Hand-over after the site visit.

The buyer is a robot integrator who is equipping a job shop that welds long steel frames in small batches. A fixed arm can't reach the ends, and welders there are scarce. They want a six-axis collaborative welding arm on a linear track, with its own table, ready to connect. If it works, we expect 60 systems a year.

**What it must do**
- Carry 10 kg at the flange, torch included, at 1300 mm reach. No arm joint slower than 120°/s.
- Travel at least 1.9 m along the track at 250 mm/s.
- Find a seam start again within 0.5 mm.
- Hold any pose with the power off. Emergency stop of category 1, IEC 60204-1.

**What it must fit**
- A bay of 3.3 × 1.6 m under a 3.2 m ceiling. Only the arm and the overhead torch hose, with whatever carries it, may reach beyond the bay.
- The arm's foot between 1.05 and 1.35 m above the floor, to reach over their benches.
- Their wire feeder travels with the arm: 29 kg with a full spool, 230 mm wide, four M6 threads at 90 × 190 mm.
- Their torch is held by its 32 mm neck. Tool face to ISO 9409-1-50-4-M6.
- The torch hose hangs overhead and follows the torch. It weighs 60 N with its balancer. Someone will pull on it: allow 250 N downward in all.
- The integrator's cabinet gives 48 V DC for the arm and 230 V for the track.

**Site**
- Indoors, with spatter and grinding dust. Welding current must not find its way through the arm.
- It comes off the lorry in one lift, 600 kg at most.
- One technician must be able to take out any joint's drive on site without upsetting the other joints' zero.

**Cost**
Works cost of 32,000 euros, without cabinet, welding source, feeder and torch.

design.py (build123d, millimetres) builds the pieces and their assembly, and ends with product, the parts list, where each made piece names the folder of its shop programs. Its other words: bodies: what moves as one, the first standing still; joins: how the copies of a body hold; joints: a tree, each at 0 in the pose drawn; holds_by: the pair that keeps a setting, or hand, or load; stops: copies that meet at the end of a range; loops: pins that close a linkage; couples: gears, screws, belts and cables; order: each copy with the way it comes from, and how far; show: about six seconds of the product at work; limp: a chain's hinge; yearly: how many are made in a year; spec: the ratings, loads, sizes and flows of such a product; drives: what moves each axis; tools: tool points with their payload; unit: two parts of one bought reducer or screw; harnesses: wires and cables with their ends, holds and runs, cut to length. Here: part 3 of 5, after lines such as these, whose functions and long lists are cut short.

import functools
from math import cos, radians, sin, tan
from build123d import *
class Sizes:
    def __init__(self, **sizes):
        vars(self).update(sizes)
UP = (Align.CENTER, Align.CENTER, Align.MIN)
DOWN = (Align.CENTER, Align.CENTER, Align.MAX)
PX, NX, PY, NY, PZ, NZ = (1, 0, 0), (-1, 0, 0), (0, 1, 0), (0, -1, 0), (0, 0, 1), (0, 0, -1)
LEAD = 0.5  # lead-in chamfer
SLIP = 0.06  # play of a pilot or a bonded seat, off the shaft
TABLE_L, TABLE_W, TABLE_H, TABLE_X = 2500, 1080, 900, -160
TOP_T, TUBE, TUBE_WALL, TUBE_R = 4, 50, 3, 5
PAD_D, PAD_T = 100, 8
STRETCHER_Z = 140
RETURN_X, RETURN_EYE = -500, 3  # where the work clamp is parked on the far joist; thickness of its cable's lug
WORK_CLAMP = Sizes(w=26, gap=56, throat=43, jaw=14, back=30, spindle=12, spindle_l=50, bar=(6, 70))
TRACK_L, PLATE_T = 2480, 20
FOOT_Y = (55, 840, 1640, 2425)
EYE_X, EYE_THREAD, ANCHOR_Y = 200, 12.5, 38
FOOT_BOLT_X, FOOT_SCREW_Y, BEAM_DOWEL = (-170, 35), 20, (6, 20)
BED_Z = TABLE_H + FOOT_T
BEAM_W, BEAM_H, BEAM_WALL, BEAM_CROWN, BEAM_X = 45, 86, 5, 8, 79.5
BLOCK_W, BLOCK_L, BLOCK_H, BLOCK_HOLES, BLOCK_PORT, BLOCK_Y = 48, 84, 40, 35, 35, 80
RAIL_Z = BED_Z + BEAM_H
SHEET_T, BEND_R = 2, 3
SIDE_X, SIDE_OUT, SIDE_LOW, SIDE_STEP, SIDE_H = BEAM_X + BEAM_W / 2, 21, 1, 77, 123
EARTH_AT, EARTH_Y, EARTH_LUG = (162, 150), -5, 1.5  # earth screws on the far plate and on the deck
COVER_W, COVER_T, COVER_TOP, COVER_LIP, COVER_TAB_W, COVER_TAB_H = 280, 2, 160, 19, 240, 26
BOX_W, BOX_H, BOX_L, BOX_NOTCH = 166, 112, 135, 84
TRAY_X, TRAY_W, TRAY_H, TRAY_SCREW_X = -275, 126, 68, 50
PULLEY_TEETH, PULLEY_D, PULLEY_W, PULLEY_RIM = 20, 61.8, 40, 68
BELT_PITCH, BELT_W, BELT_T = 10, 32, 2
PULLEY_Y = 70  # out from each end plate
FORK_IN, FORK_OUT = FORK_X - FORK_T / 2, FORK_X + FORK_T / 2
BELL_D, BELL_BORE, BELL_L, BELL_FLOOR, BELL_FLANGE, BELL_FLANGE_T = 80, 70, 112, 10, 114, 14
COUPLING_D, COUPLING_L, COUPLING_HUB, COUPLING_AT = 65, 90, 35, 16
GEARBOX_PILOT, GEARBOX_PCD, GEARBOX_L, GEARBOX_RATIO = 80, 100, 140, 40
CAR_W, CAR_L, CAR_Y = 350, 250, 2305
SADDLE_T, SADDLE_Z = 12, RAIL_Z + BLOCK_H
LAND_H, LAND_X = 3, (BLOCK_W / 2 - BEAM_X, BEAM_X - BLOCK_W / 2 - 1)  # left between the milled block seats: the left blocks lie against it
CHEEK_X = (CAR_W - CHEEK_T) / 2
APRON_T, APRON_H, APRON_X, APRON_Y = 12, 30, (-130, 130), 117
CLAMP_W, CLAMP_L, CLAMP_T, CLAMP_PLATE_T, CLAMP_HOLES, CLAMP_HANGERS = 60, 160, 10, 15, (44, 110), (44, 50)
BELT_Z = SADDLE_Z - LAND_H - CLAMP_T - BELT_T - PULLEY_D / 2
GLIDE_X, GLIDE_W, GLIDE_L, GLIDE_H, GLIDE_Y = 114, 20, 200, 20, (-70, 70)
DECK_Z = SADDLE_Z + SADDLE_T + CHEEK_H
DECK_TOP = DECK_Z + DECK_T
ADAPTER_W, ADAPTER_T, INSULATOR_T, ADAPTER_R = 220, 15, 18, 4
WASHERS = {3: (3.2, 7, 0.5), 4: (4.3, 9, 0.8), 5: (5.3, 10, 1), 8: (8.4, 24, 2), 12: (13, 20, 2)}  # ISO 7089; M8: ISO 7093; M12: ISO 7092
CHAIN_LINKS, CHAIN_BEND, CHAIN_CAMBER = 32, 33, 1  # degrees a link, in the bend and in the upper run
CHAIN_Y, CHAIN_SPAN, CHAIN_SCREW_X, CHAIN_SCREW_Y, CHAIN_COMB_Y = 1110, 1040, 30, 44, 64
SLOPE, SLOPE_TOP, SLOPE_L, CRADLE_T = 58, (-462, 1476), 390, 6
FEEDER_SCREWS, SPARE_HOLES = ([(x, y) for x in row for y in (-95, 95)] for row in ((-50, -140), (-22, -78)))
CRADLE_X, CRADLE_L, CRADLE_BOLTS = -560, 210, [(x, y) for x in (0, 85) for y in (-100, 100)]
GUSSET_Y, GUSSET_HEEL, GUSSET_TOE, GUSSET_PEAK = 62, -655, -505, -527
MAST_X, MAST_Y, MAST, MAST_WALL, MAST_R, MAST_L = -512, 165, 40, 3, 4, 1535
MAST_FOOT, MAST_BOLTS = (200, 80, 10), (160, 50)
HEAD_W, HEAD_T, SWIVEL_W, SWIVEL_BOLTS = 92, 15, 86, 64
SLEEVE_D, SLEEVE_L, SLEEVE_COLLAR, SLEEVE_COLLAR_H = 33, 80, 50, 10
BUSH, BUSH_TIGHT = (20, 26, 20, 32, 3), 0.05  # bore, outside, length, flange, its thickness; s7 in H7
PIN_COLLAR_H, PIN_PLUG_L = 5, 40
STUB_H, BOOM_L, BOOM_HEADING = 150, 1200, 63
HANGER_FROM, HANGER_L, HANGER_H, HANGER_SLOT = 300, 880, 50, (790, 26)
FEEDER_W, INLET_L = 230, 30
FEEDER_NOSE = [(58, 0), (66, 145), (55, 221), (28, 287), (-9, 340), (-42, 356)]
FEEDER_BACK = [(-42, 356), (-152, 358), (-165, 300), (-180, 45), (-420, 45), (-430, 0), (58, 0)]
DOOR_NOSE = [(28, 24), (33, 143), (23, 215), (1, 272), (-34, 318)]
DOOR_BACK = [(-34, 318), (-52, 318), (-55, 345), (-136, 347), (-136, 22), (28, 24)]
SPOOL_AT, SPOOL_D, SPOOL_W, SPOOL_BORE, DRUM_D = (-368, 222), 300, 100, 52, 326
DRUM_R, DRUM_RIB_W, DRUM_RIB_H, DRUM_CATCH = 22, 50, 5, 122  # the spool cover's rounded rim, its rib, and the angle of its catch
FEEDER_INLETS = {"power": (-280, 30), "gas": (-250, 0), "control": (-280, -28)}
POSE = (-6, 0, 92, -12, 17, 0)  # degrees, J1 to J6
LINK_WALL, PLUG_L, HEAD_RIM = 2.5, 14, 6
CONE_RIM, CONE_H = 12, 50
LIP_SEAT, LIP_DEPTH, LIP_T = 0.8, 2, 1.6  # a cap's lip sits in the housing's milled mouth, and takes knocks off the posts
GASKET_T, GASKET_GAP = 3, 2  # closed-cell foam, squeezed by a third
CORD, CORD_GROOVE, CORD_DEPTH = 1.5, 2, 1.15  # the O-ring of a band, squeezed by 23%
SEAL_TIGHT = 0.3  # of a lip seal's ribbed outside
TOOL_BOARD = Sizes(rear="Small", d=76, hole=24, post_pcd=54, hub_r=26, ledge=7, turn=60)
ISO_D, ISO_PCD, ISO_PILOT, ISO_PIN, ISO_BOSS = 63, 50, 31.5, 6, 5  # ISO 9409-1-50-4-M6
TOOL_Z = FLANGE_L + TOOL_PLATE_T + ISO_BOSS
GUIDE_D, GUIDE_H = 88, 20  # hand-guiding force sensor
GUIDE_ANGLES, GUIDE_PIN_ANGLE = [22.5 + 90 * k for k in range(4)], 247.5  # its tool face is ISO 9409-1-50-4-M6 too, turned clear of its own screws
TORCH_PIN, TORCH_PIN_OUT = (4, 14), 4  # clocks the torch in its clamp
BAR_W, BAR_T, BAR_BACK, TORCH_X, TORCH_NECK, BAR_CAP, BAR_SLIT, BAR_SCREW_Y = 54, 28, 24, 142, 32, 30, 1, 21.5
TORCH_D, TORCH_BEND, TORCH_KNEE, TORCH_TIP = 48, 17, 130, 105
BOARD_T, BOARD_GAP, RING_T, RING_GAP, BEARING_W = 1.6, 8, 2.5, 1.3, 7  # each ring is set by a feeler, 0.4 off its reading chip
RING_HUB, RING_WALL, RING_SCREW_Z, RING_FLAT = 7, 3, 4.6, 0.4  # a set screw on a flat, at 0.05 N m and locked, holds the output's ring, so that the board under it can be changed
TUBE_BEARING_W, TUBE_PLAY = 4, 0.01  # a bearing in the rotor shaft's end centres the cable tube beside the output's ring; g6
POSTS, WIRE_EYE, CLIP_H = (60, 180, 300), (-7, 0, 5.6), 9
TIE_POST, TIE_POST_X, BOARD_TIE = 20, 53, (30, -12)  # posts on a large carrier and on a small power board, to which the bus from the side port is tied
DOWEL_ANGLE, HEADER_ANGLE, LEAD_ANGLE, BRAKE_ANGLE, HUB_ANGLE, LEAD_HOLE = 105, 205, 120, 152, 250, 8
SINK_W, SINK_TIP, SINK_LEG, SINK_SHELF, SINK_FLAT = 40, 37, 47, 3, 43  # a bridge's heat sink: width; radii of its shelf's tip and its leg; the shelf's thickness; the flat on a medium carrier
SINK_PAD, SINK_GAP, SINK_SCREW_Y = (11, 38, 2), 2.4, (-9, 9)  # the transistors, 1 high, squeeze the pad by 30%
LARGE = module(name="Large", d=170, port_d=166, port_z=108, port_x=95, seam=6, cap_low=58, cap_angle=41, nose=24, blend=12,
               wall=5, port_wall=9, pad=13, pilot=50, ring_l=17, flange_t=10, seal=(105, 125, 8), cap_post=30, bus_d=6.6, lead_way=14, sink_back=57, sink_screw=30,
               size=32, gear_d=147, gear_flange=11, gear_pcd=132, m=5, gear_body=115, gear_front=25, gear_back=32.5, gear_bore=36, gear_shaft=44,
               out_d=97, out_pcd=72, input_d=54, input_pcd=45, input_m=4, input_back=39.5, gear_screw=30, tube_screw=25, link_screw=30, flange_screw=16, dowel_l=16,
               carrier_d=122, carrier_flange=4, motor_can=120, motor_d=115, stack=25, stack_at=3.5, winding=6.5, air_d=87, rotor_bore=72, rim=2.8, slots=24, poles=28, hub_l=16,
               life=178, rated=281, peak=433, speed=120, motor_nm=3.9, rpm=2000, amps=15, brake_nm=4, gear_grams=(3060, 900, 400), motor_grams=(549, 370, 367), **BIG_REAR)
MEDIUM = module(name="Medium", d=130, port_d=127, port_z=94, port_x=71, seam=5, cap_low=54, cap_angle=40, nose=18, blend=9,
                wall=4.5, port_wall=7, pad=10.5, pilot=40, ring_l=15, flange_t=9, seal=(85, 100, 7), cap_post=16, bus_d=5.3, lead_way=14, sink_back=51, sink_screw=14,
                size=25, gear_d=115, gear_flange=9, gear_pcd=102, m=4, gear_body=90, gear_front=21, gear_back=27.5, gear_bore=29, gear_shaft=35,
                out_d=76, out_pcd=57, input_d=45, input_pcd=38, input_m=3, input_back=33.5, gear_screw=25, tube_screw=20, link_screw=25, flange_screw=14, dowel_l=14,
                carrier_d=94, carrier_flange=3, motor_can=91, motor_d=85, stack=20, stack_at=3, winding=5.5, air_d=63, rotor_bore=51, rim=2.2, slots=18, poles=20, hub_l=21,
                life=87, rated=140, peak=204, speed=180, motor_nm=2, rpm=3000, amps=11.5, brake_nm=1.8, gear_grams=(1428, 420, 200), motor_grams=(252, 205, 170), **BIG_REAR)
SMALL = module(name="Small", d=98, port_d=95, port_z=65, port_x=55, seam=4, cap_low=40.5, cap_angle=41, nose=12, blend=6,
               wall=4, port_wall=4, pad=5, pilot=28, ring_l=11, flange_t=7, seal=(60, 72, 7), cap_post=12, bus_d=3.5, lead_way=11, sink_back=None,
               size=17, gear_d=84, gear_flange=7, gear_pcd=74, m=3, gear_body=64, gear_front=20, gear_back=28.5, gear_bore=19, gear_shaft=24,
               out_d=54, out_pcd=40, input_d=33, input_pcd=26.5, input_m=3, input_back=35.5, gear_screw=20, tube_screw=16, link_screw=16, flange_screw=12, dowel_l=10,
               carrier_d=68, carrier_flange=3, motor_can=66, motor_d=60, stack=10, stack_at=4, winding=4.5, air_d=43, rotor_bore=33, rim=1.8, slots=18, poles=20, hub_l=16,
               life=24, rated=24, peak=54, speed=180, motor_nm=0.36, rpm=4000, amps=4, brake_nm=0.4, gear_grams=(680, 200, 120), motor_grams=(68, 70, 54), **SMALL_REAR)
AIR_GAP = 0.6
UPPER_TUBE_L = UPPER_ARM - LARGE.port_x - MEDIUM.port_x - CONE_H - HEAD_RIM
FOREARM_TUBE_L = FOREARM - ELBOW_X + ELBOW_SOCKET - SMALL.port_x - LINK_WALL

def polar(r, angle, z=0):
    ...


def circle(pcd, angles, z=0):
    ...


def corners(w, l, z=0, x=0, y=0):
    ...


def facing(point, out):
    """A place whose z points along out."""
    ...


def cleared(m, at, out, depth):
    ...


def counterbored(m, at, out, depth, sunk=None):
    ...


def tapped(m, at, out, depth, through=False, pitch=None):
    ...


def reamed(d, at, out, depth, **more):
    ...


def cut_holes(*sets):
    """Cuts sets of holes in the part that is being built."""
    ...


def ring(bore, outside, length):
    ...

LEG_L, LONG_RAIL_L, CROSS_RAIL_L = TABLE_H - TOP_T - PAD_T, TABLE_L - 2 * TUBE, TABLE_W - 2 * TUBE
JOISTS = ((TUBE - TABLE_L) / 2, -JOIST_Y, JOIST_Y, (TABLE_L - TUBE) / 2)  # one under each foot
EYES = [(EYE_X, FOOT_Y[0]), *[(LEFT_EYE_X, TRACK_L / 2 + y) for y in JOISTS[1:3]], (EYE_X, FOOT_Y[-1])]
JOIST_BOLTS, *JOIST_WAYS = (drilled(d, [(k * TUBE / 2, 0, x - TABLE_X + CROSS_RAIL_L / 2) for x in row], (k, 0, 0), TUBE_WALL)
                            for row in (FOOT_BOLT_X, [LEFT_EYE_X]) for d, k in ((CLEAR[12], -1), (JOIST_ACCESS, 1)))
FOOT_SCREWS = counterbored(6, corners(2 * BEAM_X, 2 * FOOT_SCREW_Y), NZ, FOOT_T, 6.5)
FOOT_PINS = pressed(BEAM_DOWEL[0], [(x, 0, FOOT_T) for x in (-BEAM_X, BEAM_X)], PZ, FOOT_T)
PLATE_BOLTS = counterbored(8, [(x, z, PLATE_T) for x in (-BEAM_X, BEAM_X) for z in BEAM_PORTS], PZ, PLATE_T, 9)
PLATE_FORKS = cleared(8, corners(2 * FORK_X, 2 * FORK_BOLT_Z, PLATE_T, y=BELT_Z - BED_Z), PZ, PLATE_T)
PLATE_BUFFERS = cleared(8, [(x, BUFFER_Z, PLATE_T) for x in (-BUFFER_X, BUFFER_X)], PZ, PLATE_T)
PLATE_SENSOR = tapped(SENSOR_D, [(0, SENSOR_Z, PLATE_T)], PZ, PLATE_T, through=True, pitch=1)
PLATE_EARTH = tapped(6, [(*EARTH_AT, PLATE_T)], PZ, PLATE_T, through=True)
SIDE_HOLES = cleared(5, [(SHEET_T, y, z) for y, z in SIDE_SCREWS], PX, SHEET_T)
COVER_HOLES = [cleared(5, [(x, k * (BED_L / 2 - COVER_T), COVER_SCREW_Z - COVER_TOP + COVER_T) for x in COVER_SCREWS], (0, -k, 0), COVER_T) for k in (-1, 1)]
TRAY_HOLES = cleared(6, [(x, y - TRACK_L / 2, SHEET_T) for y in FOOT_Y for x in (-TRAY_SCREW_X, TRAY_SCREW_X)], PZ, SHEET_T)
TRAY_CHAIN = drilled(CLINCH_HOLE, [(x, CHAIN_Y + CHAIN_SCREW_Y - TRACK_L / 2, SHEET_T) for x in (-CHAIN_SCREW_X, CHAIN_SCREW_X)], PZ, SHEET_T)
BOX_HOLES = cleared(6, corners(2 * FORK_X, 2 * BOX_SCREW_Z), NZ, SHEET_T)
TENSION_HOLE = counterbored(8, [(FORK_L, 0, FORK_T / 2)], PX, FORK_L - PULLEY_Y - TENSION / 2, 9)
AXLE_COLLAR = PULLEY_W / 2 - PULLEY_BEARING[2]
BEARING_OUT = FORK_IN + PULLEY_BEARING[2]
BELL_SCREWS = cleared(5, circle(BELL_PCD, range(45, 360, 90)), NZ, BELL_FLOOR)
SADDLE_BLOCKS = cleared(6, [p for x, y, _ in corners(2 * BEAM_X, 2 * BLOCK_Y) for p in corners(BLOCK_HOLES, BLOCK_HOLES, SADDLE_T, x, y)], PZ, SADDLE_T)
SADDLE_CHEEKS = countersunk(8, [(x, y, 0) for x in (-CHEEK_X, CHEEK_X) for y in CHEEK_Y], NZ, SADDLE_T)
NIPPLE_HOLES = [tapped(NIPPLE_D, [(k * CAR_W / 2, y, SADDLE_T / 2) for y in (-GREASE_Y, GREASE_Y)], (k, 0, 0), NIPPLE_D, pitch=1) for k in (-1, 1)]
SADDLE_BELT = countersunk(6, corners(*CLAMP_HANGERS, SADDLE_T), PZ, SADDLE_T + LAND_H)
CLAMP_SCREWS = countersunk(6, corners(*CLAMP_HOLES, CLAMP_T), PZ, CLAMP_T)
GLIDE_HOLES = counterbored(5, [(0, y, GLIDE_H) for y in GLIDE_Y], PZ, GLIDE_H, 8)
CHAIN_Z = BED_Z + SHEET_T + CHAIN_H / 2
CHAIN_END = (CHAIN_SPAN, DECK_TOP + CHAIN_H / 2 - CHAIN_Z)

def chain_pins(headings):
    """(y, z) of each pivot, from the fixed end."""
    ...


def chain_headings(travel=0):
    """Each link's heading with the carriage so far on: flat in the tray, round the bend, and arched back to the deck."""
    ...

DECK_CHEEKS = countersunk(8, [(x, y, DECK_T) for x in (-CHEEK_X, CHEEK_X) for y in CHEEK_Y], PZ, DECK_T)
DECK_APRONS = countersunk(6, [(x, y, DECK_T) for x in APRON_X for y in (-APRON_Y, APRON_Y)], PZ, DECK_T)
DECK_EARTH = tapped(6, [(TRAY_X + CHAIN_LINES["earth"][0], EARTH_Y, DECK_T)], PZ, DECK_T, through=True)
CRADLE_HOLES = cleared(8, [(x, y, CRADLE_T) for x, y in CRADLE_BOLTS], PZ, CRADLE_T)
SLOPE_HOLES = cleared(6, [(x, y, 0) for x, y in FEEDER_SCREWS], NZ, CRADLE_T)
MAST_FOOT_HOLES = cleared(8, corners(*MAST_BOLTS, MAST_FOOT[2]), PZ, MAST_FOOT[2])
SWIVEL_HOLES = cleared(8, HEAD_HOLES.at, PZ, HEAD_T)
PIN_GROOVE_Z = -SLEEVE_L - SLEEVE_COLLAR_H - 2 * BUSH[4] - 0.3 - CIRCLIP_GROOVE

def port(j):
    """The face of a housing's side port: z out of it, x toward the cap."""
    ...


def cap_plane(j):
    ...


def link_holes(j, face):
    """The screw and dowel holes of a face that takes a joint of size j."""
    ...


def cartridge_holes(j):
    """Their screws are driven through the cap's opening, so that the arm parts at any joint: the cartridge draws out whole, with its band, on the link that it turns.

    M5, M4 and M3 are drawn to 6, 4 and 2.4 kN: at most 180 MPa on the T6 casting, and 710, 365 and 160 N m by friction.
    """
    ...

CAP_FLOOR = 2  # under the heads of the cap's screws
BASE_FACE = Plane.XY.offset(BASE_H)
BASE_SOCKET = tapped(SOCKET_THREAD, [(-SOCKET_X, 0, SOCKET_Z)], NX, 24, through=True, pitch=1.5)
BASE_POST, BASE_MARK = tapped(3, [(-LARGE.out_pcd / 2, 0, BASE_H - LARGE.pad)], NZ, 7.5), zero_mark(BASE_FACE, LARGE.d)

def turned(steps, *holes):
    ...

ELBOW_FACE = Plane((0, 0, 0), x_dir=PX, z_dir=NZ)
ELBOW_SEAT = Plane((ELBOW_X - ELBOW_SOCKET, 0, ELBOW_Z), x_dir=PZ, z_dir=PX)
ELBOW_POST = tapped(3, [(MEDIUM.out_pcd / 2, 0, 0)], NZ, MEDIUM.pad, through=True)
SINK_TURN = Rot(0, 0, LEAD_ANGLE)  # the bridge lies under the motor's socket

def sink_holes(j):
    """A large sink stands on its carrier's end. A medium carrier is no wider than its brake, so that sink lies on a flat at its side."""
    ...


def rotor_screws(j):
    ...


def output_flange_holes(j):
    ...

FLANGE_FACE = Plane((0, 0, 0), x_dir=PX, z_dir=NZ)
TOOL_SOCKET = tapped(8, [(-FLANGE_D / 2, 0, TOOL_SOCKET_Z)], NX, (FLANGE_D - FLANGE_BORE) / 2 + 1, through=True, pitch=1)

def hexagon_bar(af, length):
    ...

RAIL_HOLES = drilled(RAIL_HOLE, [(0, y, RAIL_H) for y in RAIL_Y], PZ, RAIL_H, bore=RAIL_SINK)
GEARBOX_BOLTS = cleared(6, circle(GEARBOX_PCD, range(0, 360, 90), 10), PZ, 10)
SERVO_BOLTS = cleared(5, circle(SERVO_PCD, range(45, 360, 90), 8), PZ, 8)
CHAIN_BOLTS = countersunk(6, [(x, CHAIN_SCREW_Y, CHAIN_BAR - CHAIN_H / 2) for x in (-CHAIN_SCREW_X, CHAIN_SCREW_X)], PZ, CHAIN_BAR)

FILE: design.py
def make_rotor(j):
    with BuildPart() as rotor:
        with BuildSketch(Plane.XY.offset(j.stack_start - 2)):
            Circle(j.air_d / 2 - AIR_GAP)
            Circle(j.rotor_bore / 2, mode=Mode.SUBTRACT)
            with PolarLocations(j.air_d / 2 - AIR_GAP, j.poles):
                Rectangle(4, 0.5, mode=Mode.SUBTRACT)
        extrude(amount=j.stack + 4)
    return rotor.part


def disc_sizes(j):
    """Outside, start and thickness of a brake's friction disc."""
    thick = j.brake_t // 4
    return j.post_pcd - 14, j.brake_t - 1.5 - thick, thick


def make_brake(j):
    """Coil body, armature and end plate; three standoffs clamp its ears."""
    outside, start, thick = disc_sizes(j)
    with BuildPart() as brake:
        add(ring(j.bearing - 4, j.brake_d, j.brake_t))
        with Locations((0, 0, start + thick / 2)):
            Cylinder(outside / 2 + 1, thick + 0.3, mode=Mode.SUBTRACT)
        with BuildSketch(Plane.XY.offset(j.brake_ear)):
            with PolarLocations(j.post_pcd / 2 + 4, 3, POSTS[0]):
                SlotCenterToCenter(8, 9)
        extrude(amount=j.brake_t, mode=Mode.SUBTRACT)
        cut_holes(cleared(3, circle(j.post_pcd, POSTS), NZ, j.brake_ear))
    return brake.part


def make_brake_disc(j):
    """A steel disc with bonded linings; its hub floats on the shaft's key."""
    (outside, start, thick), (width, _, depth) = disc_sizes(j), j.key
    bore, hub = j.tail + SLIP, j.bearing - 5
    with BuildPart() as disc:
        add(turned([(bore, 1), (hub, 1), (hub, start), (outside, start), (outside, start + thick), (bore, start + thick)]))
        Box(j.tail / 2 + width - depth + 0.2, width + 0.02, j.brake_t, align=(Align.MIN, Align.CENTER, Align.MIN), mode=Mode.SUBTRACT)
    return disc.part


def make_rotor_encoder(j):
    return ring(j.tail + SLIP, j.ring_d, RING_T)


def ring_thread(j):
    return tapped(3, [(j.tube / 2 + RING_WALL, 0, RING_SCREW_Z)], PX, RING_WALL + LEAD, through=True)


def make_output_encoder(j):
    hub = j.tube + 2 * RING_WALL
    return turned([(j.tube, 0, 0.3), (j.ring_d, 0), (j.ring_d, RING_T), (hub, RING_T), (hub, RING_HUB), (j.tube, RING_HUB)], ring_thread(j))


def make_lip_seal(j):
    bore, outside, width = j.seal
    return turned([(bore + 2, 0), (outside + SEAL_TIGHT, 0), (outside + SEAL_TIGHT, width, 0.4), (outside - 3, width), (outside - 3, 1.5), (bore + 5, 1.5), (bore + 4, width - 1), (bore, width - 2), (bore, width - 3)])


def make_wire_clip(d):
    """Its slit sleeve grips a standoff; its eye snaps round the bus."""
    with BuildPart() as clip:
        Cylinder(4, CLIP_H, align=UP)
        with Locations(facing(WIRE_EYE, PY)):
            Cylinder(d / 2 + 1.5, 5)
            Cylinder(d / 2, 10, mode=Mode.SUBTRACT)
        add(hexagon_bar(5.44, CLIP_H), mode=Mode.SUBTRACT)
        Box(5, 1.5, CLIP_H, align=(Align.MIN, Align.CENTER, Align.MIN), mode=Mode.SUBTRACT)
    return clip.part


def make_thermal_pad():
    """Drawn at its free thickness."""
    with BuildPart() as pad:
        Box(*SINK_PAD, align=(Align.MIN, Align.CENTER, Align.MIN))
    return pad.part


def make_stacking_header():
    with BuildPart() as header:
        Box(3.4, 10.6, BOARD_GAP, align=UP)
    return header.part


def make_panel_socket(thread, length, flange, nose, high):
    return turned([(0, -length), (thread, -length), (thread, 0), (flange, 0), (flange, 3), (nose, 3), (nose, high, LEAD), (0, high)])


# ======== Bought: force sensor, torch, work clamp and wire feeder

GUIDE_BOLTS = counterbored(6, circle(ISO_PCD, range(45, 360, 90), GUIDE_H), PZ, GUIDE_H, 14)
GUIDE_THREADS = tapped(6, circle(ISO_PCD, GUIDE_ANGLES, GUIDE_H), PZ, 10, through=True)
GUIDE_PIN = reamed(ISO_PIN, circle(ISO_PCD, [GUIDE_PIN_ANGLE], GUIDE_H), PZ, ISO_PIN + 1, through=False)


def make_force_sensor():
    with BuildPart() as sensor:
        add(turned([(0, -3), (ISO_PILOT - SLIP, -3, LEAD), (ISO_PILOT - SLIP, 0), (GUIDE_D, 0, 1), (GUIDE_D, GUIDE_H, 1), (ISO_PILOT, GUIDE_H, LEAD), (ISO_PILOT, GUIDE_H - 4), (0, GUIDE_H - 4)],
                   GUIDE_BOLTS, GUIDE_THREADS, GUIDE_PIN))
        with Locations(*[facing(polar(GUIDE_D / 2, a, GUIDE_H / 2), polar(1, a)) for a in (-45, 45)]):  # enable and teach buttons
            Cylinder(6, 4)
        with Locations(polar(ISO_PCD / 2, 0)):
            Cylinder(ISO_PIN / 2, 5, align=DOWN)
    return sensor.part


def make_torch_body():
    """z runs toward the nozzle, from the bar's upper face."""
    with BuildPart() as torch:
        add(turned([(0, -128), (TORCH_D, -128, 2), (TORCH_D, -118), (TORCH_D - 6, -116), (TORCH_D - 6, -92), (TORCH_D, -86), (TORCH_D, 0, 3), (TORCH_NECK, 0),
                    (TORCH_NECK, 56), (TORCH_D - 2, 56), (TORCH_D - 2, TORCH_KNEE + 30, 3), (0, TORCH_KNEE + 30)]))
        with BuildSketch(Plane.XZ) as grip:  # the handle by which the welder leads the arm
            Polygon((0, 56), (39, 56), (38, -92), (50, -92), (62, -20), (62, 62), (42, 108), (0, 108), align=None)
            fillet(grip.vertices().filter_by_position(Axis.X, 41, 70), 10)
        extrude(amount=15, both=True)
        with BuildSketch(Plane.XY.offset(35)):  # seam round the handle
            with Locations((50, 0)):
                Rectangle(28, 34)
                Rectangle(22, 28, mode=Mode.SUBTRACT)
        extrude(amount=1, mode=Mode.SUBTRACT)
        with Locations(*[facing(p, (0, p[1], 0)) for k in (-1, 1) for p in ((30, 15 * k, 86), (0, TORCH_D / 2 * k, -38))]):  # screw heads
            Cylinder(3.5, 3)
        cut_holes(reamed(TORCH_PIN[0], [(-TORCH_NECK / 2, 0, BAR_T / 2)], NX, TORCH_PIN_OUT + 1, through=False))
    return torch.part


def make_torch_collar():
    return ring(TORCH_NECK, 42, 56 - BAR_T)


def make_torch_nozzle():
    with BuildPart() as nozzle:
        with Locations(Pos(0, 0, TORCH_KNEE + 20) * Rot(0, -TORCH_BEND, 0)):
            add(turned([(0, 0), (44, 0), (44, 48), (42, 49), (44, 50), (44, 58, 2), (32, 58), (30, 85), (24, TORCH_TIP), (18, TORCH_TIP), (18, 85), (6, 85), (5, TORCH_TIP), (0, TORCH_TIP)]))
        split(bisect_by=Plane.XY.offset(TORCH_KNEE + 30))
    return nozzle.part


RETURN_THREAD = tapped(12, [(0, WORK_CLAMP.throat + (WORK_CLAMP.back - WORK_CLAMP.w) / 2, WORK_CLAMP.gap + WORK_CLAMP.jaw)], PZ, 20, through=True)


def make_work_clamp():
    """z runs along the spindle, from the fixed jaw's face."""
    c = WORK_CLAMP
    with BuildPart() as clamp:
        with BuildSketch(Plane.YZ) as bow:
            with Locations((-c.w / 2, c.gap / 2)):
                Rectangle(c.throat + c.back, c.gap + 2 * c.jaw, align=(Align.MIN, Align.CENTER))
                Rectangle(c.throat, c.gap, align=(Align.MIN, Align.CENTER), mode=Mode.SUBTRACT)
            fillet(bow.vertices(), 3)
        extrude(amount=c.w / 2, both=True)
        with Locations((0, 0, TUBE)):
            Cylinder(c.spindle / 2, c.spindle_l, align=UP)
        with Locations(facing((0, 0, TUBE + c.spindle_l - c.bar[0]), PX)):  # tommy bar
            Cylinder(c.bar[0] / 2, c.bar[1])
        cut_holes(RETURN_THREAD)
    return clamp.part


FEEDER_THREADS = tapped(6, [(x, y, 0) for x, y in FEEDER_SCREWS], NZ, 12, through=True)
FEEDER_BAY = (-48, 170, 150, 270)  # middle and size of the drive's bay
WIRE_Z, OUTLET_X = 106, 50
LATCH_AT, HINGES_AT = (-21, 136), ((-137, 72), (-137, 242))
TRIM_SEAM_Z, FEEDER_FOOT, FEEDER_FOOT_X = 138, (50, 40, 44), 46


def side_view(nose, back, corner):
    with BuildSketch(Plane.XZ) as view:
        with BuildLine():
            Spline(*nose)
            Polyline(*back)
        make_face()
        fillet(view.vertices(), corner)
    return view.sketch


def make_feeder_case():
    x, z, length, height = FEEDER_BAY
    with BuildPart() as foot:
        Box(*FEEDER_FOOT)
        fillet(foot.edges(), 6)
    with BuildPart() as case:
        extrude(side_view(FEEDER_NOSE, FEEDER_BACK, 14), FEEDER_W / 2, both=True)
        fillet(case.faces().filter_by(Plane.XZ).edges(), 9)
        with BuildSketch(Plane.XZ):  # the wall that carries the spool
            Polygon((-170, 40), (-160, 290), (SPOOL_AT[0] - 40, 280), (-415, 40), align=None)
        extrude(amount=12, dir=PY)
        with Locations((x, -FEEDER_W / 2, z)):
            Box(length - 20, FEEDER_W - 20, height - 30, mode=Mode.SUBTRACT)
        with Locations((OUTLET_X + 20, 0, 80)):  # recess for the torch's connections
            Box(40, FEEDER_W - 50, 120, mode=Mode.SUBTRACT)
        with Locations(Pos(48, 0, 250) * Rot(0, -22, 0)):  # control panel
            Box(22, FEEDER_W - 50, 130, mode=Mode.SUBTRACT)
        with BuildSketch(Plane(Pos(-150, 0, 350) * Rot(0, 45, 0))):  # carrying handle
            RectangleRounded(130, FEEDER_W - 20, 20)
            RectangleRounded(96, FEEDER_W - 56, 8, mode=Mode.SUBTRACT)
        extrude(amount=7, both=True)
        with Locations((-300, -FEEDER_W / 2, 22), (-300, FEEDER_W / 2, 22)):  # flutes in the skids
            Box(220, 8, 14, mode=Mode.SUBTRACT)
        with Locations((0, 0, TRIM_SEAM_Z)):  # seam of the nose's trim
            with GridLocations(0, FEEDER_W, 1, 2):
                Box(80, 4, 2, align=(Align.MIN, Align.CENTER, Align.CENTER), mode=Mode.SUBTRACT)
            with Locations((FEEDER_NOSE[1][0], 0)):
                Box(5, FEEDER_W, 2, mode=Mode.SUBTRACT)
        with Locations(*[(FEEDER_FOOT_X, k * (FEEDER_W - FEEDER_FOOT[1] + 4) / 2) for k in (-1, 1)]):
            add(foot.part)
        cut_holes(FEEDER_THREADS)
    return case.part

def make_feeder_doors():
    with BuildPart() as doors:
        extrude(side_view(DOOR_NOSE, DOOR_BACK, 4).moved(Pos(0, FEEDER_W / 2, 0)), 2, dir=PY)
        mirror(about=Plane.XZ)
    return doors.part


def make_feeder_fittings():
    door = Plane.XZ.offset(FEEDER_W / 2 + 2).location
    with BuildPart() as fittings:
        with Locations(door * Pos(LATCH_AT)):  # latch, with its finger recess
            Box(40, 40, 4, align=UP)
            with Locations((0, 0, 4)):
                Box(24, 24, 4, mode=Mode.SUBTRACT)
        with Locations(*[door * Pos(p) for p in HINGES_AT]):
            Box(30, 34, 4, align=UP)
            with Locations((0, 0, 5)):
                Cylinder(4.5, 34, rotation=(90, 0, 0))
            with GridLocations(20, 18, 2, 2):  # screw heads
                Cylinder(3, 5.5, align=UP)
        with Locations(facing((OUTLET_X, -30, WIRE_Z), PX)):  # the torch's socket
            add(fitting(40, 45))
    return fittings.part


def make_spool_cover():
    """z runs out from the spool's wall."""
    depth = FEEDER_W / 2 + 25
    with BuildPart() as rib:  # three spokes, blended into each other, that run out over the rim
        Cylinder(DRUM_D / 2 + 1, depth + DRUM_RIB_H, align=UP)
        fillet(rib.edges().sort_by(Axis.Z)[-1], DRUM_R)
        with BuildSketch(Plane.XY.offset(depth - DRUM_R)) as star:
            with PolarLocations(0, 3, DRUM_CATCH):
                Rectangle(DRUM_D, DRUM_RIB_W, align=(Align.MIN, Align.CENTER))
            fillet(star.vertices().sort_by_distance((0, 0, 0))[:3], DRUM_RIB_W)
        extrude(amount=2 * DRUM_R, mode=Mode.INTERSECT)
    with BuildPart() as drum:
        Cylinder(DRUM_D / 2, depth, align=UP)
        fillet(drum.edges().sort_by(Axis.Z)[-1], DRUM_R)
        with BuildSketch() as nose:  # the wire's way to the drive
            Polygon((0, 0), (-20, -160), (184, -168), (188, -35), (146, 62), align=None)
            fillet(nose.vertices(), 8)
        extrude(amount=depth - 35, dir=PZ)
        add(rib.part)
        Cylinder(DRUM_D / 2 + 3, depth - 45, align=UP)  # stepped rim
        with Locations(Rot(0, 0, DRUM_CATCH) * Pos(DRUM_D / 2, 0, depth - 35)):  # catch
            Box(16, 40, 24)
        Cylinder(DRUM_D / 2 - 4, depth - 16, align=UP, mode=Mode.SUBTRACT)
    return drum.part


def make_wire_spool():
    return turned([(0, 0), (SPOOL_BORE, 0), (SPOOL_BORE, 10), (SPOOL_D, 10), (SPOOL_D, 14), (SPOOL_D - 20, 14), (SPOOL_D - 20, SPOOL_W + 6), (SPOOL_D, SPOOL_W + 6),
                   (SPOOL_D, SPOOL_W + 10), (0, SPOOL_W + 10)])


def make_wire_drive():  # plate, pinion, four rolls, pressure arm, knob and guide tubes
    with BuildPart() as drive:
        Box(120, 110, 12, align=UP)
        with Locations((0, -18, 12), *corners(66, 32.5, 12)):
            Cylinder(16, 22, align=UP)
        with Locations((0, 44, 12)):
            Box(110, 18, 26, align=UP)
        with Locations((46, 72, 25)):
            Cylinder(10, 44, rotation=(90, 0, 0))
        with Locations((-55, 0, 12), (55, 0, 12)):
            Box(10, 12, 20, align=UP)
    return drive.part


def make_feeder_couplings():
    with BuildPart() as couplings:
        with Locations(*[facing((OUTLET_X, y, 36), PX) for y in (10, 60)]):  # water
            add(fitting(16, 55))
        with Locations(*[facing(p, NZ) for p in FEEDER_INLETS.values()]):
            add(turned([(0, 0), (26, 0), (26, 9), (22, 9), (22, INLET_L, 1), (0, INLET_L)]))
    return couplings.part


def fitting(d, length):
    return turned([(0, 0), (d + 6, 0), (d + 6, 0.3 * length), (d, 0.3 * length), (d, length, 1), (d / 2, length), (d / 2, length - 6), (0, length - 6)])


# ======== Where each copy stands, what it moves with, and the order of assembly

PLACES, BODIES, JOINS, ORDER, FASTENERS = {}, {"frame": []}, [], [], {}
STANDARDS = {"Cap": "ISO4762", "Button": "ISO7380", "Sunk": "ISO10642"}


def put(piece, body, *places):
    """Places copies of a piece on a body, and gives their names."""
    first = len(PLACES.setdefault(piece, []))
    PLACES[piece] += places
    names = [f"{piece}-{first + k + 1}" for k in range(len(places))]
    BODIES.setdefault(body, []).extend(names)
    return names


def point(frame, p=(0, 0, 0)):
    return [round(v, 4) for v in (frame * Pos(p)).position]


def way(frame, direction):
    return [round(v, 6) for v in (frame * Pos(direction)).position - frame.position]


def step(names, side=None, travel=40):
    return {"put": names, "from": list(side), "travel": travel} if side else {"put": names}


def group(name, *steps):
    ORDER.append({"group": name, "steps": list(steps)})
    return ["@" + name]


def join(these, those, how):
    JOINS.extend([a, b, how] for a in these for b in those)


def screws(kind, m, length, body, frames, holes, behind=False, lift=5, brought=None):
    """The step that drives screws through a set of holes, in each of the frames; behind: from the holes' far ends; brought: the side that they are brought in from.

    All are set with medium thread lock. Cap screws are of class 12.9.
    """
    piece = f"{kind} screw M{m}x{length}"
    if kind in STANDARDS:
        FASTENERS[piece] = {"bought": f"{STANDARDS[kind]} M{m}x{length}", "finish": "zinc steel"}
    seat = Pos(0, 0, -holes.depth) * Rot(180, 0, 0) if behind else Pos(0, 0, -holes.bore[1] if holes.bore else 0)
    places = [frame * facing(p, holes.out) * seat for frame in frames for p in holes.at]
    names, out = put(piece, body, *places), way(places[0], PZ)
    return {"put": names, "path": [[(length + lift) * v for v in out], list(brought)]} if brought else step(names, out, length + lift)


def dowels(d, length, body, *places):
    FASTENERS[f"Dowel {d}x{length}"] = {"bought": f"ISO2338 {d}x{length}"}
    return put(f"Dowel {d}x{length}", body, *places)


def bearing(name, inner_body, outer_body, place):
    return put(f"{name} inner ring", inner_body, place) + put(f"{name} outer ring", outer_body, place)


def build_table():
    middle, top_z = TRACK_L / 2, TABLE_H - TOP_T - TUBE / 2
    spots = corners(TABLE_W - TUBE, TABLE_L - TUBE, 0, TABLE_X, middle)
    pads = put("Table pad", "frame", *[Pos(p) for p in spots])
    legs = put("Table leg", "frame", *[Pos(x, y, PAD_T) for x, y, _ in spots])
    long_rails, cross_rails = [], []
    for a, b in ((0, 3), (1, 2)):
        pair = put("Long rail", "frame", *[Pos(spots[a][0], middle - LONG_RAIL_L / 2, z) * Rot(-90, 0, 0) for z in (top_z, STRETCHER_Z)])
        join(pair, [legs[a], legs[b]], "weld")
        long_rails += pair
    seats = [Pos(TABLE_X - CROSS_RAIL_L / 2, middle + y, top_z) * Rot(0, 90, 0) for y in JOISTS]
    joists = put("Joist", "frame", *seats)
    for a, b, joist in ((0, 1, joists[0]), (3, 2, joists[-1])):
        stretcher = put("Cross rail", "frame", Pos(TABLE_X - CROSS_RAIL_L / 2, spots[a][1], STRETCHER_Z) * Rot(0, 90, 0))
        join([joist, *stretcher], [legs[a], legs[b]], "weld")
        cross_rails += stretcher
    top = put("Table top", "frame", Pos(TABLE_X, middle, TABLE_H - TOP_T))
    JOINS.extend([pad, leg, "weld"] for pad, leg in zip(pads, legs))  # MAG fillets throughout
    join(joists[1:3], long_rails[::2], "weld")
    join(top, long_rails[::2] + joists, "weld")
    return seats, group("table", step(pads), step(legs, PZ), step(long_rails[1::2], PZ, TABLE_H), step(cross_rails, PZ, TABLE_H),
                        step(long_rails[::2], PZ, 60), step(joists, PZ, 60), step(top, PZ))


RETURN = Pos(RETURN_X, TRACK_L / 2 + JOISTS[-1] - TUBE / 2, TABLE_H - TOP_T - TUBE / 2) * Rot(-90, 0, 0)
NEAR = Pos(0, PLATE_T, BED_Z) * Rot(90, 0, 0)
FAR = Pos(0, TRACK_L - PLATE_T, BED_Z) * Rot(0, 0, 180) * Rot(90, 0, 0)
IDLER = Plane((0, -PULLEY_Y, BELT_Z), x_dir=NY, z_dir=PX).location
DRIVE = Plane((0, TRACK_L + PULLEY_Y, BELT_Z), x_dir=PY, z_dir=NX).location
SERVO = DRIVE * Pos(0, 0, FORK_OUT + BELL_L + GEARBOX_L) * Rot(0, 0, -90)
SADDLE, DECK = Pos(0, CAR_Y, SADDLE_Z), Pos(0, CAR_Y, DECK_Z)
TRAY, CHAIN = Pos(TRAY_X, TRACK_L / 2, BED_Z), Pos(TRAY_X, CHAIN_Y, CHAIN_Z)
CHAIN_DRIVER, LINKS = CHAIN * Pos(0, *CHAIN_END), [f"chain link {k + 1}" for k in range(CHAIN_LINKS)]
HOME = NEAR * Pos(PLATE_SENSOR.at[0])
FLIP = Rot(180, 0, 0)


def build_idler():
    axle, wheel = put("Idler axle", "frame", IDLER), put("Idler pulley", "idler", IDLER)
    sides = [IDLER, IDLER * FLIP]
    rings = [bearing("Pulley bearing", "frame", "idler", side * Pos(0, 0, AXLE_COLLAR)) for side in sides]
    spacers = [put("Pulley spacer", "frame", side * Pos(0, 0, PULLEY_W / 2)) for side in sides]
    seats = [side * Pos(-PULLEY_Y, 0, FORK_OUT) * FLIP for side in sides]
    cheeks = [put("Idler cheek", "frame", seat) for seat in seats]
    for inner, outer in rings:
        join([outer], wheel, "press")
        join([inner], axle, "press")
    return group("idler", step(wheel), step(axle, PX, 80), *[step(pair[k], way(sides[k], PZ), 50) for pair in (rings, spacers, cheeks) for k in (0, 1)],
                 screws("Cap", 8, 60, "frame", seats, TENSION_HOLE))


def build_drive():
    shaft, key, wheel = (put(piece, "drive", DRIVE) for piece in ("Drive shaft", "Drive key", "Drive pulley"))
    cheeks, spacers = [], []
    for name, side in (("left", DRIVE), ("right", DRIVE * FLIP)):
        cheek = put("Drive cheek", "frame", side * Pos(-PULLEY_Y, 0, FORK_OUT) * FLIP)
        inner, outer = bearing("Pulley bearing", "drive", "frame", side * Pos(0, 0, FORK_IN))
        join([outer], cheek, "press")
        join([inner], shaft, "press")
        cheeks.append(group(f"{name} drive cheek", step(cheek), step([inner, outer], way(side, NZ))))
        spacers.append(put("Pulley spacer", "drive", side * Pos(0, 0, PULLEY_W / 2)))
    clip = put("Circlip", "drive", DRIVE * Pos(0, 0, BEARING_OUT + 0.05))
    join(clip, shaft, "snap")
    return group("drive pulley", step(shaft), step(cheeks[1], NX, 150), step(spacers[1], NX, 130), step(key, PY), step(wheel, NX, 130), step(spacers[0], NX, 80),
                 step(cheeks[0], NX, 80), step(clip, NX, 60))


def fit_servo():
    seat = DRIVE * Pos(0, 0, FORK_OUT)
    gear = seat * Pos(0, 0, BELL_L)
    coupling = put("Coupling", "drive", seat * Pos(0, 0, COUPLING_AT))
    gearbox = put("Gearbox", "frame", gear) + put("Gearbox output", "drive", gear) + put("Gearbox input", "servo rotor", gear)
    servo = put("Servo", "frame", SERVO) + put("Servo shaft", "servo rotor", SERVO)
    join(coupling, ["Drive shaft-1", gearbox[1]], "clamp")
    join([gearbox[2]], [servo[1]], "clamp")
    return [step(put("Bell", "frame", seat), NX, 60), screws("Cap", 5, 20, "frame", [seat], BELL_SCREWS, behind=True), step(coupling, NX, BELL_L), step(gearbox, NX, 60),
            screws("Cap", 6, 20, "frame", [gear], GEARBOX_BOLTS), step(servo, NX, 60), screws("Cap", 5, 20, "frame", [SERVO], SERVO_BOLTS)]


def fit_box(piece, end):
    face = end * Pos(0, BELT_Z - BED_Z, PLATE_T + BOX_L) * Rot(0, 180, 0)
    shell = put(piece, "frame", face)
    lids = put("Box lid", "frame", *[face * Pos(0, y, 0) * Rot(90, 0, 0) for y in (BOX_H / 2, SHEET_T - BOX_H / 2)])
    join(lids, shell, "weld")  # TIG, dressed flush
    box = group(piece.lower(), step(shell), step(lids[:1], PZ), step(lids[1:], NZ))
    return [step(box, way(end, PZ), BOX_L + 10), screws("Button", 6, 12, "frame", [face], BOX_HOLES)]


def build_track():
    feet = [Pos(0, y, TABLE_H) for y in FOOT_Y]
    sides = [Pos(0, TRACK_L / 2, BED_Z) * Rot(0, 0, turn) for turn in (0, 180)]
    rails, sheets = [side * Pos(BEAM_X, 0, BEAM_H) for side in sides], [side * Pos(SIDE_X, 0, 0) for side in sides]
    blocks = [Pos(p) for p in corners(2 * BEAM_X, 2 * BLOCK_Y, RAIL_Z, y=CAR_Y)]
    soles = [put("Foot" if x == EYE_X else "Long foot", "frame", foot) for foot, (x, _) in zip(feet, EYES)]
    pins = [dowels(*BEAM_DOWEL, "frame", *[foot * Pos(x, y, 1) for x, y, _ in FOOT_PINS.at]) for foot in feet]
    for pair, sole in zip(pins, soles):
        join(pair, sole, "press")
    bed = group("bed", step(sum(soles, [])), step(sum(pins, []), PZ), step(put("Beam", "frame", *[side * Pos(BEAM_X, 0, 0) for side in sides]), PZ),
                screws("Cap", 6, 16, "frame", feet, FOOT_SCREWS), step(put("Rail", "frame", *rails), PZ), screws("Cap", 6, 25, "frame", rails, RAIL_HOLES))
    joists, table = build_table()
    steps = [step(table), step(bed, PZ), screws("Washer", 12, 20, "frame", joists, JOIST_BOLTS, behind=True, lift=TUBE),
             step(put("Guide block", "carriage", *blocks[:2]), PY, 300), step(put("Guide block", "carriage", *blocks[2:]), PY, 140),
             *[step(put("Side sheet", "frame", sheet), way(sheet, PX)) for sheet in sheets], *[screws("Button", 5, 8, "frame", [sheet], SIDE_HOLES) for sheet in sheets]]
    for piece, end, unit in (("Near plate", NEAR, build_idler()), ("Far plate", FAR, build_drive())):
        seats = [end * Pos(x, y, 0) * FLIP for x, y, _ in PLATE_BUFFERS.at]
        steps += [step(put(piece, "frame", end), way(end, PZ)), screws("Cap", 8, 30, "frame", [end], PLATE_BOLTS),
                  step(unit, way(end, PZ)), screws("Cap", 8, 35, "frame", [end], PLATE_FORKS, behind=True),
                  step(put("Buffer stud", "frame", *seats) + put("Buffer", "frame", *seats), way(end, NZ)),
                  step(put("Dome nut", "frame", *[end * Pos(p) for p in PLATE_BUFFERS.at]), way(end, PZ))]
    glides = [SADDLE * Pos(x, 0, SADDLE_T) for x in (-GLIDE_X, GLIDE_X)]
    cover, clamp = Pos(0, TRACK_L / 2, BED_Z + COVER_TOP - COVER_T), SADDLE * Pos(0, 0, -LAND_H - CLAMP_T)
    lid, rib = put("Top cover", "frame", cover), put("Cover rib", "frame", cover * Pos(0, 0, COVER_T - COVER_LIP))
    join(rib, lid, "weld")  # TIG, in stitches
    roof = group("cover", step(lid), step(rib, NZ))
    saddle = group("saddle", step(put("Saddle", "carriage", SADDLE)),
                   step(put("Carriage cheek", "carriage", *[SADDLE * Pos(x, 0, SADDLE_T) for x in (-CHEEK_X, CHEEK_X)]), PZ), screws("Sunk", 8, 25, "carriage", [SADDLE], SADDLE_CHEEKS),
                   *[step(put("Grease nipple", "carriage", *[SADDLE * facing(p, h.out) for p in h.at]), h.out) for h in NIPPLE_HOLES])
    steps += [*fit_servo(), step(put("Belt clamp", "carriage", clamp * Pos(0, 0, -BELT_T)), PZ, 130),
              {"put": put("Belt", "frame", Pos(0, TRACK_L / 2, BELT_Z)), "in_place": "threaded"},  # its ends are laid into the open clamp, which is closed from above
              step(put("Belt block", "carriage", clamp), PZ, 130), screws("Sunk", 6, 25, "carriage", [clamp], CLAMP_SCREWS),
              step(saddle, PZ, 80), screws("Cap", 6, 18, "carriage", [SADDLE], SADDLE_BLOCKS), screws("Sunk", 6, 25, "carriage", [SADDLE], SADDLE_BELT),
              step(put("Glide strip", "carriage", *glides), PZ), screws("Cap", 5, 20, "carriage", glides, GLIDE_HOLES),
              step(roof, PZ, 100), *[screws("Button", 5, 20, "frame", [cover], holes) for holes in COVER_HOLES]]
    deck = group("deck", step(put("Deck", "carriage", DECK)), step(put("Apron", "carriage", *[DECK * Pos(0, y, -APRON_H) for y in (-APRON_Y, APRON_Y)]), NZ),
                 screws("Sunk", 6, 25, "carriage", [DECK], DECK_APRONS))
    sheet, nuts = put("Chain tray", "frame", TRAY), put("Clinch nut", "frame", *[TRAY * Pos(x, y, 0) * FLIP for x, y, _ in TRAY_CHAIN.at])
    join(nuts, sheet, "press")
    tray = group("tray", step(sheet), step(nuts, NZ))
    work_clamp = put("Work clamp", "frame", RETURN)
    join(work_clamp, [f"Joist-{len(JOISTS)}"], "clamp")
    return steps + [step(put("Home switch", "frame", HOME), NY, 60), step(put("Switch nut", "frame", HOME), NY), step(put("Switch plug", "frame", HOME * Pos(0, 0, 28)), NY),
                    step(deck, PZ, 60), screws("Sunk", 8, 25, "carriage", [DECK], DECK_CHEEKS), *fit_box("Idler box", NEAR), *fit_box("Drive box", FAR),
                    step(tray, NX, 400), screws("Button", 6, 12, "frame", [TRAY], TRAY_HOLES),
                    *fit_eyes(), *fit_chain(), *[screws("Cap", 6, 12, body, [at * Pos(0, 0, EARTH_LUG)], hole) for body, at, hole in (("frame", FAR, PLATE_EARTH), ("carriage", DECK, DECK_EARTH))],
                    step(work_clamp, NZ, 60), screws("Cap", 12, 20, "frame", [RETURN * Pos(0, 0, RETURN_EYE)], RETURN_THREAD)]


def fit_eyes():
    """Each eye is screwed from below, through table and foot. The left ones lift by their joists: 5.5 kN, a jerk of 2 g with one leg of the sling slack, make 160 MPa in joist and top."""
    steps = []
    for (x, y), turn in zip(EYES, (70, 65, -65, -55)):
        grip, length = (TOP_T, 30) if x == EYE_X else (TOP_T + TUBE_WALL, 35)
        steps += [step(put("Eye nut", "frame", Pos(x, y, BED_Z) * Rot(0, 0, turn)), PZ, 30),
                  screws("Washer", 12, length, "frame", [Pos(0, 0, TABLE_H - grip)], cleared(12, [(x, y, 0)], NZ, grip), lift=TUBE)]
    return steps


def fit_chain():
    steps, headings = [], chain_headings()
    for piece, body, end in (("Chain anchor", "frame", CHAIN), ("Chain driver", "carriage", CHAIN_DRIVER)):
        steps += [step(put(piece, body, end), PZ, 120), screws("Sunk", 6, 12, body, [end], CHAIN_BOLTS)]
    links = [put("Chain link", body, CHAIN * Pos(0, *pin) * Rot(-heading, 0, 0))[0] for body, pin, heading in zip(LINKS, chain_pins(headings), headings)]
    return steps + [{"put": links[k::2], "in_place": "opened"} for k in (0, 1)]  # the eyes are sprung over the pins


FEEDER = Pos(SLOPE_TOP[0], CAR_Y, SLOPE_TOP[1]) * Rot(0, -SLOPE, 0)
MAST_BASE = Pos(MAST_X, CAR_Y + MAST_Y, DECK_TOP)
SWIVEL = MAST_BASE * Pos(0, 0, MAST_FOOT[2] + MAST_L + 2 * HEAD_T)


def build_feeder():
    floor, slope = Pos(CRADLE_X, CAR_Y, DECK_TOP), FEEDER * Pos(0, 0, -CRADLE_T)
    base, plate = put("Cradle base", "carriage", floor), put("Cradle slope", "carriage", slope)
    gussets = put("Cradle gusset", "carriage", *[floor * Pos(0, y + CRADLE_T / 2, CRADLE_T) * Rot(90, 0, 0) for y in (-GUSSET_Y, GUSSET_Y)])
    join(gussets, base + plate, "weld")
    cradle = group("cradle", step(base), step(gussets, PZ), step(plate, way(FEEDER, PZ)))
    spool = FEEDER * Pos(SPOOL_AT[0], 0, SPOOL_AT[1]) * Rot(90, 0, 0)
    unit = [put(f"Feeder {part}", "carriage", FEEDER)[0] for part in ("case", "doors", "fittings", "couplings")]
    unit += put("Spool cover", "carriage", spool) + put("Wire spool", "carriage", spool) + put("Wire drive", "carriage", FEEDER * Pos(FEEDER_BAY[0], -10, WIRE_Z) * Rot(90, 0, 0))
    return [step(cradle, PZ), *[screws("Cap", 8, 20, "carriage", [floor], cleared(8, CRADLE_HOLES.at[k::2], PZ, CRADLE_T), brought=(0, y, 0)) for k, y in enumerate((-120, 120))],
            step(unit, way(FEEDER, PZ), 60), screws("Button", 6, 16, "carriage", [slope], SLOPE_HOLES)]


def build_mast():
    root, head = MAST_BASE * Pos(0, 0, MAST_FOOT[2]), SWIVEL * Pos(0, 0, -HEAD_T)
    foot, tube, plate = put("Mast foot", "carriage", MAST_BASE), put("Mast", "carriage", root), put("Mast head", "carriage", head * Pos(0, 0, -HEAD_T))
    stays = put("Mast stay", "carriage", *[root * Rot(0, 0, turn) * Pos(MAST / 2, CRADLE_T / 2, 0) * Rot(90, 0, 0) for turn in (0, 180)])
    join(tube, foot + plate + stays, "weld")
    join(stays, foot, "weld")
    mast = group("mast", step(foot), step(tube, PZ), step(stays[:1], PX), step(stays[1:], NX), step(plate, PZ))
    flange, sleeve = put("Swivel flange", "carriage", head), put("Swivel sleeve", "carriage", SWIVEL)
    bushes = put("Bush", "carriage", SWIVEL * Pos(0, 0, SLEEVE_COLLAR_H), SWIVEL * Pos(0, 0, -SLEEVE_L) * FLIP)
    join(sleeve, flange, "weld")
    join(bushes, sleeve, "press")
    hub = SWIVEL * Pos(0, 0, SLEEVE_COLLAR_H + BUSH[4]) * Rot(0, 0, BOOM_HEADING)
    knee = hub * Pos(0, 0, PIN_COLLAR_H + STUB_H)
    tip = knee * Plane((BOOM_L, 0, 0), x_dir=NZ, z_dir=NX).location
    pin, stub, arm = put("Swivel pin", "boom", hub), put("Boom stub", "boom", hub * Pos(0, 0, PIN_COLLAR_H)), put("Boom", "boom", tip)
    rail, plug = put("Hanger rail", "boom", knee * Pos(HANGER_FROM, CRADLE_T / 2, -MAST / 2) * Rot(90, 0, 0)), put("Tube plug", "boom", tip)
    clip = put("Circlip", "boom", hub * Pos(0, 0, PIN_GROOVE_Z + 0.05))
    join(stub, pin + arm, "weld")
    join(rail, arm, "weld")
    join(plug, arm, "press")  # by its ribs
    join(clip, pin, "snap")
    boom = group("boom", step(stub), step(pin, NZ, 60), step(arm, PZ), step(rail, NZ), step(plug, way(tip, NZ)))
    swivel = group("swivel", step(flange), step(sleeve, PZ, 100), step(bushes[:1], PZ), step(bushes[1:], NZ), step(boom, PZ, 120), step(clip, NZ))
    return [step(mast, PY, 120), screws("Cap", 8, 20, "carriage", [MAST_BASE], MAST_FOOT_HOLES), step(swivel, PZ, 100), screws("Cap", 8, 30, "carriage", [head], SWIVEL_HOLES)]


# The arm's frames: J is a joint's housing, OUT its output flange
ADAPTER = Pos(0, CAR_Y, DECK_TOP + INSULATOR_T)
BASE = ADAPTER * Pos(0, 0, ADAPTER_T + INSULATOR_T)
OUT1 = BASE * BASE_FACE.location
J1 = OUT1 * Rot(0, 0, POSE[0])
OUT2 = J1 * port(LARGE).location
J2 = OUT2 * Rot(0, 0, POSE[1])
ARM_FOOT_AT = J2 * port(LARGE).location
ARM_HEAD_AT = ARM_FOOT_AT * Pos(0, 0, CONE_H + UPPER_TUBE_L + HEAD_RIM) * FLIP
J3 = ARM_HEAD_AT * port(MEDIUM).location.inverse()
OUT3 = J3 * Rot(0, 0, POSE[2])
ELBOW = OUT3 * ELBOW_FACE.location.inverse()
FOREARM_AT = ELBOW * ELBOW_SEAT.location
FOREARM_END_AT = FOREARM_AT * Pos(0, 0, FOREARM_TUBE_L + LINK_WALL) * FLIP
J4 = FOREARM_END_AT * port(SMALL).location.inverse()
OUT4 = J4 * Rot(0, 0, POSE[3])
J5 = OUT4 * port(SMALL).location.inverse()
OUT5 = J5 * Rot(0, 0, POSE[4] - 90)
J6 = OUT5 * port(SMALL).location.inverse()
OUT6 = J6 * Rot(0, 0, POSE[5] + 90)
FLANGE = OUT6 * FLANGE_FACE.location.inverse()
TOOL = FLANGE * Pos(0, 0, TOOL_Z)
SUPPLY, TOOL_IO = BASE * facing(BASE_SOCKET.at[0], NX), FLANGE * facing(TOOL_SOCKET.at[0], NX)

AXES = [Sizes(name="J1", j=LARGE, at=J1, out=OUT1, case="shoulder", link="carriage", on="carriage", moves="shoulder", range=[-360, 360]),
        Sizes(name="J2", j=LARGE, at=J2, out=OUT2, case="upper arm", link="shoulder", on="shoulder", moves="upper arm", range=[-360, 360]),
        Sizes(name="J3", j=MEDIUM, at=J3, out=OUT3, case="upper arm", link="forearm", on="upper arm", moves="forearm", range=[20 - POSE[2], 340 - POSE[2]]),
        Sizes(name="J4", j=SMALL, at=J4, out=OUT4, case="forearm", link="wrist 1", on="forearm", moves="wrist 1", range=[-360, 360]),
        Sizes(name="J5", j=SMALL, at=J5, out=OUT5, case="wrist 1", link="wrist 2", on="wrist 1", moves="wrist 2", range=[-360, 360]),
        Sizes(name="J6", j=SMALL, at=J6, out=OUT6, case="wrist 2", link="flange", on="wrist 2", moves="flange", range=[-360, 360])]


def link_dowel(j, body, face, host):
    """Clocks a link on the face that it is screwed to."""
    length = j.dowel_l
    pin = dowels(j.m, length, body, face * Pos(polar(j.out_pcd / 2, DOWEL_ANGLE, j.flange_t - 1 - length)))
    join(pin, host, "press")
    return step(pin, way(face, NZ))


def link_screws(j, body, face):
    """The faces that they draw together are wetted with flange sealant.

    M5, M4 and M3 are drawn to 10, 6 and 2.4 kN: at most 180 MPa on the T6 casting, and 540, 255 and 72 N m by friction.
    """
    length = j.tube_screw if face in (ARM_FOOT_AT, ARM_HEAD_AT, FOREARM_END_AT) else j.link_screw
    return screws("Washer" if j.m > 3 else "Cap", j.m, length, body, [face], link_holes(j, Plane.XY)[0], behind=True, lift=18)


def standoffs(length, body, frame, pcd, z):
    return put(f"Standoff {length}", body, *[frame * Rot(0, 0, angle) * Pos(pcd / 2, 0, z) for angle in POSTS])

def fit_cartridge(a):
    """Builds a joint's cartridge on the bench, and gives the steps that put it into its housing."""
    j, at, spin = a.j, a.at, f"{a.name} rotor"
    front, back = way(at, NZ), way(at, PZ)

    def part(piece, body, z=0, size=j.name, frame=at):
        return put(f"{size} {piece}", body, frame * Pos(0, 0, z))

    def posts(length, z):
        return standoffs(length, a.case, at, j.post_pcd, z)

    a.gear = part("gear housing", a.case) + part("gear output", a.link, frame=a.out) + part("gear input", spin)
    a.can, a.stator, a.coils = part("carrier", a.case), part("stator", a.case), part("windings", a.case)
    shaft, a.rotor = part("rotor shaft", spin), part("rotor", spin)
    inner, outer = bearing(f"{j.rear} bearing", spin, a.case, at * Pos(0, 0, j.carrier_end - BEARING_W))
    steady = bearing(f"{j.rear} tube bearing", a.link, spin, at * Pos(0, 0, j.shaft_end - TUBE_BEARING_W))
    key = part("brake key", spin, j.key_z, j.rear)
    a.brake = part("brake", a.case, j.carrier_end) + part("brake disc", spin, j.carrier_end)
    flange, tube = part("output flange", a.link, frame=a.out), part("cable tube", a.link, frame=a.out)
    fast_ring, slow_ring = part("rotor encoder", spin, j.rotor_ring_z, j.rear), part("output encoder", a.link, j.output_ring_z, j.rear, a.out)
    control, a.power = part("control board", a.case, j.control_z, j.rear), part("power board", a.case, j.power_z)
    header = put("Stacking header", a.case, at * Rot(0, 0, HEADER_ANGLE) * Pos(j.header_r, 0, j.control_z + BOARD_T))
    grub = put("Set screw", a.link, a.out * Pos(0, 0, j.output_ring_z) * facing(ring_thread(j).at[0], PX) * Pos(0, 0, -RING_FLAT))
    rim, seal, cord = part("band", a.case), part("lip seal", a.case, 1), part("O-ring", a.case, j.seam + 1 + CORD_GROOVE / 2)
    a.low_posts, a.posts = posts(j.brake_post, j.carrier_end + j.brake_ear), posts(j.cap_post, j.power_z + BOARD_T)
    a.clip_at = at * Rot(0, 0, POSTS[1]) * Pos(j.post_pcd / 2, 0, j.power_z + BOARD_T)
    a.clip = put(f"Wire clip {j.bus_d}", a.case, a.clip_at)
    for these, those, how in ((a.stator, a.can, "glue"), (a.rotor, shaft, "glue"), (fast_ring, shaft, "glue"), (tube, flange, "glue"),
                              ([inner, steady[1]], shaft, "press"), (header, control, "solder"), (seal, rim, "press"), (rim, a.housing, "press"), (a.clip, a.posts[1:2], "clamp")):
        join(these, those, how)
    can = group(f"{a.name} stator", step(a.can), step(a.stator + a.coils, front, 80))
    output = group(f"{a.name} output", step(flange), step(tube, back), link_dowel(j, a.link, a.out, flange))
    board = group(f"{a.name} control", step(control), step(header, back))
    a.tie, a.board = put(f"Standoff {TIE_POST}", a.case, at * Pos(TIE_POST_X, 0, j.carrier_end)) if j is LARGE else [], a.power
    on_carrier = a.low_posts + a.tie
    if j is SMALL:
        FASTENERS["Nut M3"], spot = {"bought": "ISO4032 M3", "finish": "zinc steel"}, at * Pos(*BOARD_TIE, j.power_z)
        a.tie = put(f"Standoff {j.cap_post}", a.case, spot * Pos(0, 0, BOARD_T))
        a.board = group(f"{a.name} power", step(a.power), step(a.tie, back), step(put("Nut M3", a.case, spot * FLIP), front))
    cartridge = group(f"{a.name} cartridge", step(a.gear), step(shaft, back), screws("Cap", j.input_m, j.hub_l + 4, spin, [at], rotor_screws(j), behind=True),
                      step(a.rotor, back, 60), step(can, back, 110), step([inner, outer], back), step(steady, back), step(key, way(at, PX), j.d / 2), step(a.brake, back), step(on_carrier, back),
                      step(output, front, j.length), screws("Sunk", j.m, j.flange_screw, a.link, [a.out], output_flange_holes(j)[1]),
                      step(fast_ring, back), step(board, back), step(slow_ring, back), step(grub, way(a.out, PX), 10), step(posts(BOARD_GAP, j.control_z + BOARD_T), back))
    closure = group(f"{a.name} band", step(rim), step(seal, front), step(cord, back))
    return [step(cartridge, front, j.length), screws("Cap", j.m, j.gear_screw, a.case, [at], cartridge_holes(j), behind=True, lift=j.length - j.ring_end), step(closure, front),
            *(fit_heat_sink(a) if j.sink_back else []), step(a.board, back, 60), step(a.posts, back, 60), step(a.clip, back, 60)]


def fit_heat_sink(a):
    """It is set on the carrier with thermal paste."""
    j, seat = a.j, a.at * SINK_TURN
    holes = sink_holes(j)
    sink, pad = put(f"{j.name} heat sink", a.case, seat), put("Thermal pad", a.case, seat * Pos(SINK_TIP, 0, j.power_z - SINK_GAP))
    join(pad, sink, "glue")  # self-adhesive
    way_in = step(sink, way(seat, PZ), 60) if j is LARGE else {"put": sink, "path": [way(seat, (SINK_LEG - SINK_FLAT, 0, 0)), way(seat, (0, 0, 60))]}  # down past the control board, then in
    return [way_in, screws("Cap", 3, j.sink_screw, a.case, [seat], holes), step(pad, way(seat, PZ), 60)]


def sealed_screws(length, body, frame, holes):
    """Button screws on nylon washers, which seal their holes."""
    washers = put("Washer M3", body, *[frame * facing(p, holes.out) for p in holes.at])
    return [step(washers, way(frame, holes.out)), screws("Button", 3, length, body, [frame * Pos(Vector(holes.out) * WASHERS[3][2])], holes, lift=25)]


def fit_cap(a):
    j, mouth_at = a.j, a.at * cap_plane(a.j).location
    seal = put(f"{j.name} gasket", a.case, mouth_at)
    join(seal, a.housing, "glue")  # self-adhesive
    return [step(seal, way(a.at, PZ), j.d), {"put": put(f"{j.name} cap", a.case, a.at), "path": [way(mouth_at, (0, 0, LIP_DEPTH + GASKET_T)), way(a.at, (0, 0, j.d))]},
            *sealed_screws(6, a.case, a.at, cleared(3, circle(j.post_pcd, POSTS, j.post_end + CAP_FLOOR), PZ, CAP_FLOOR))]


def fit_tool_board():
    t, out = TOOL_BOARD, way(FLANGE, PZ)
    t.at = FLANGE * Rot(0, 0, t.turn) * Pos(0, 0, t.ledge + BOARD_GAP)
    t.clip_at = t.at * Rot(0, 0, POSTS[1]) * Pos(t.post_pcd / 2, 0, BOARD_T)
    t.power, t.clip = put("Tool board", "flange", t.at), put(f"Wire clip {SMALL.bus_d}", "flange", t.clip_at)
    under, over = standoffs(BOARD_GAP, "flange", t.at, t.post_pcd, -BOARD_GAP), standoffs(SMALL.cap_post, "flange", t.at, t.post_pcd, BOARD_T)
    join(t.clip, over[1:2], "clamp")
    return [step(names, out) for names in (under, t.power, over, t.clip)]


def post_and_clip(j, body, foot, length):
    """Holds the bus in the link that a joint turns, and leads it off across the joint's axis."""
    foot *= Rot(0, 0, 90)
    clip_at = foot * Pos(0, 0, length - CLIP_H)
    return Sizes(at=foot, clip_at=clip_at, post=put(f"Standoff {length}", body, foot), clip=put(f"Wire clip {j.bus_d}", body, clip_at))


BASE_HOLD = post_and_clip(LARGE, "carriage", BASE * Pos(BASE_POST.at[0]) * FLIP, LARGE.cap_post)
ELBOW_HOLD = post_and_clip(MEDIUM, "forearm", ELBOW * Pos(ELBOW_POST.at[0]) * Pos(0, 0, MEDIUM.pad), LARGE.cap_post)
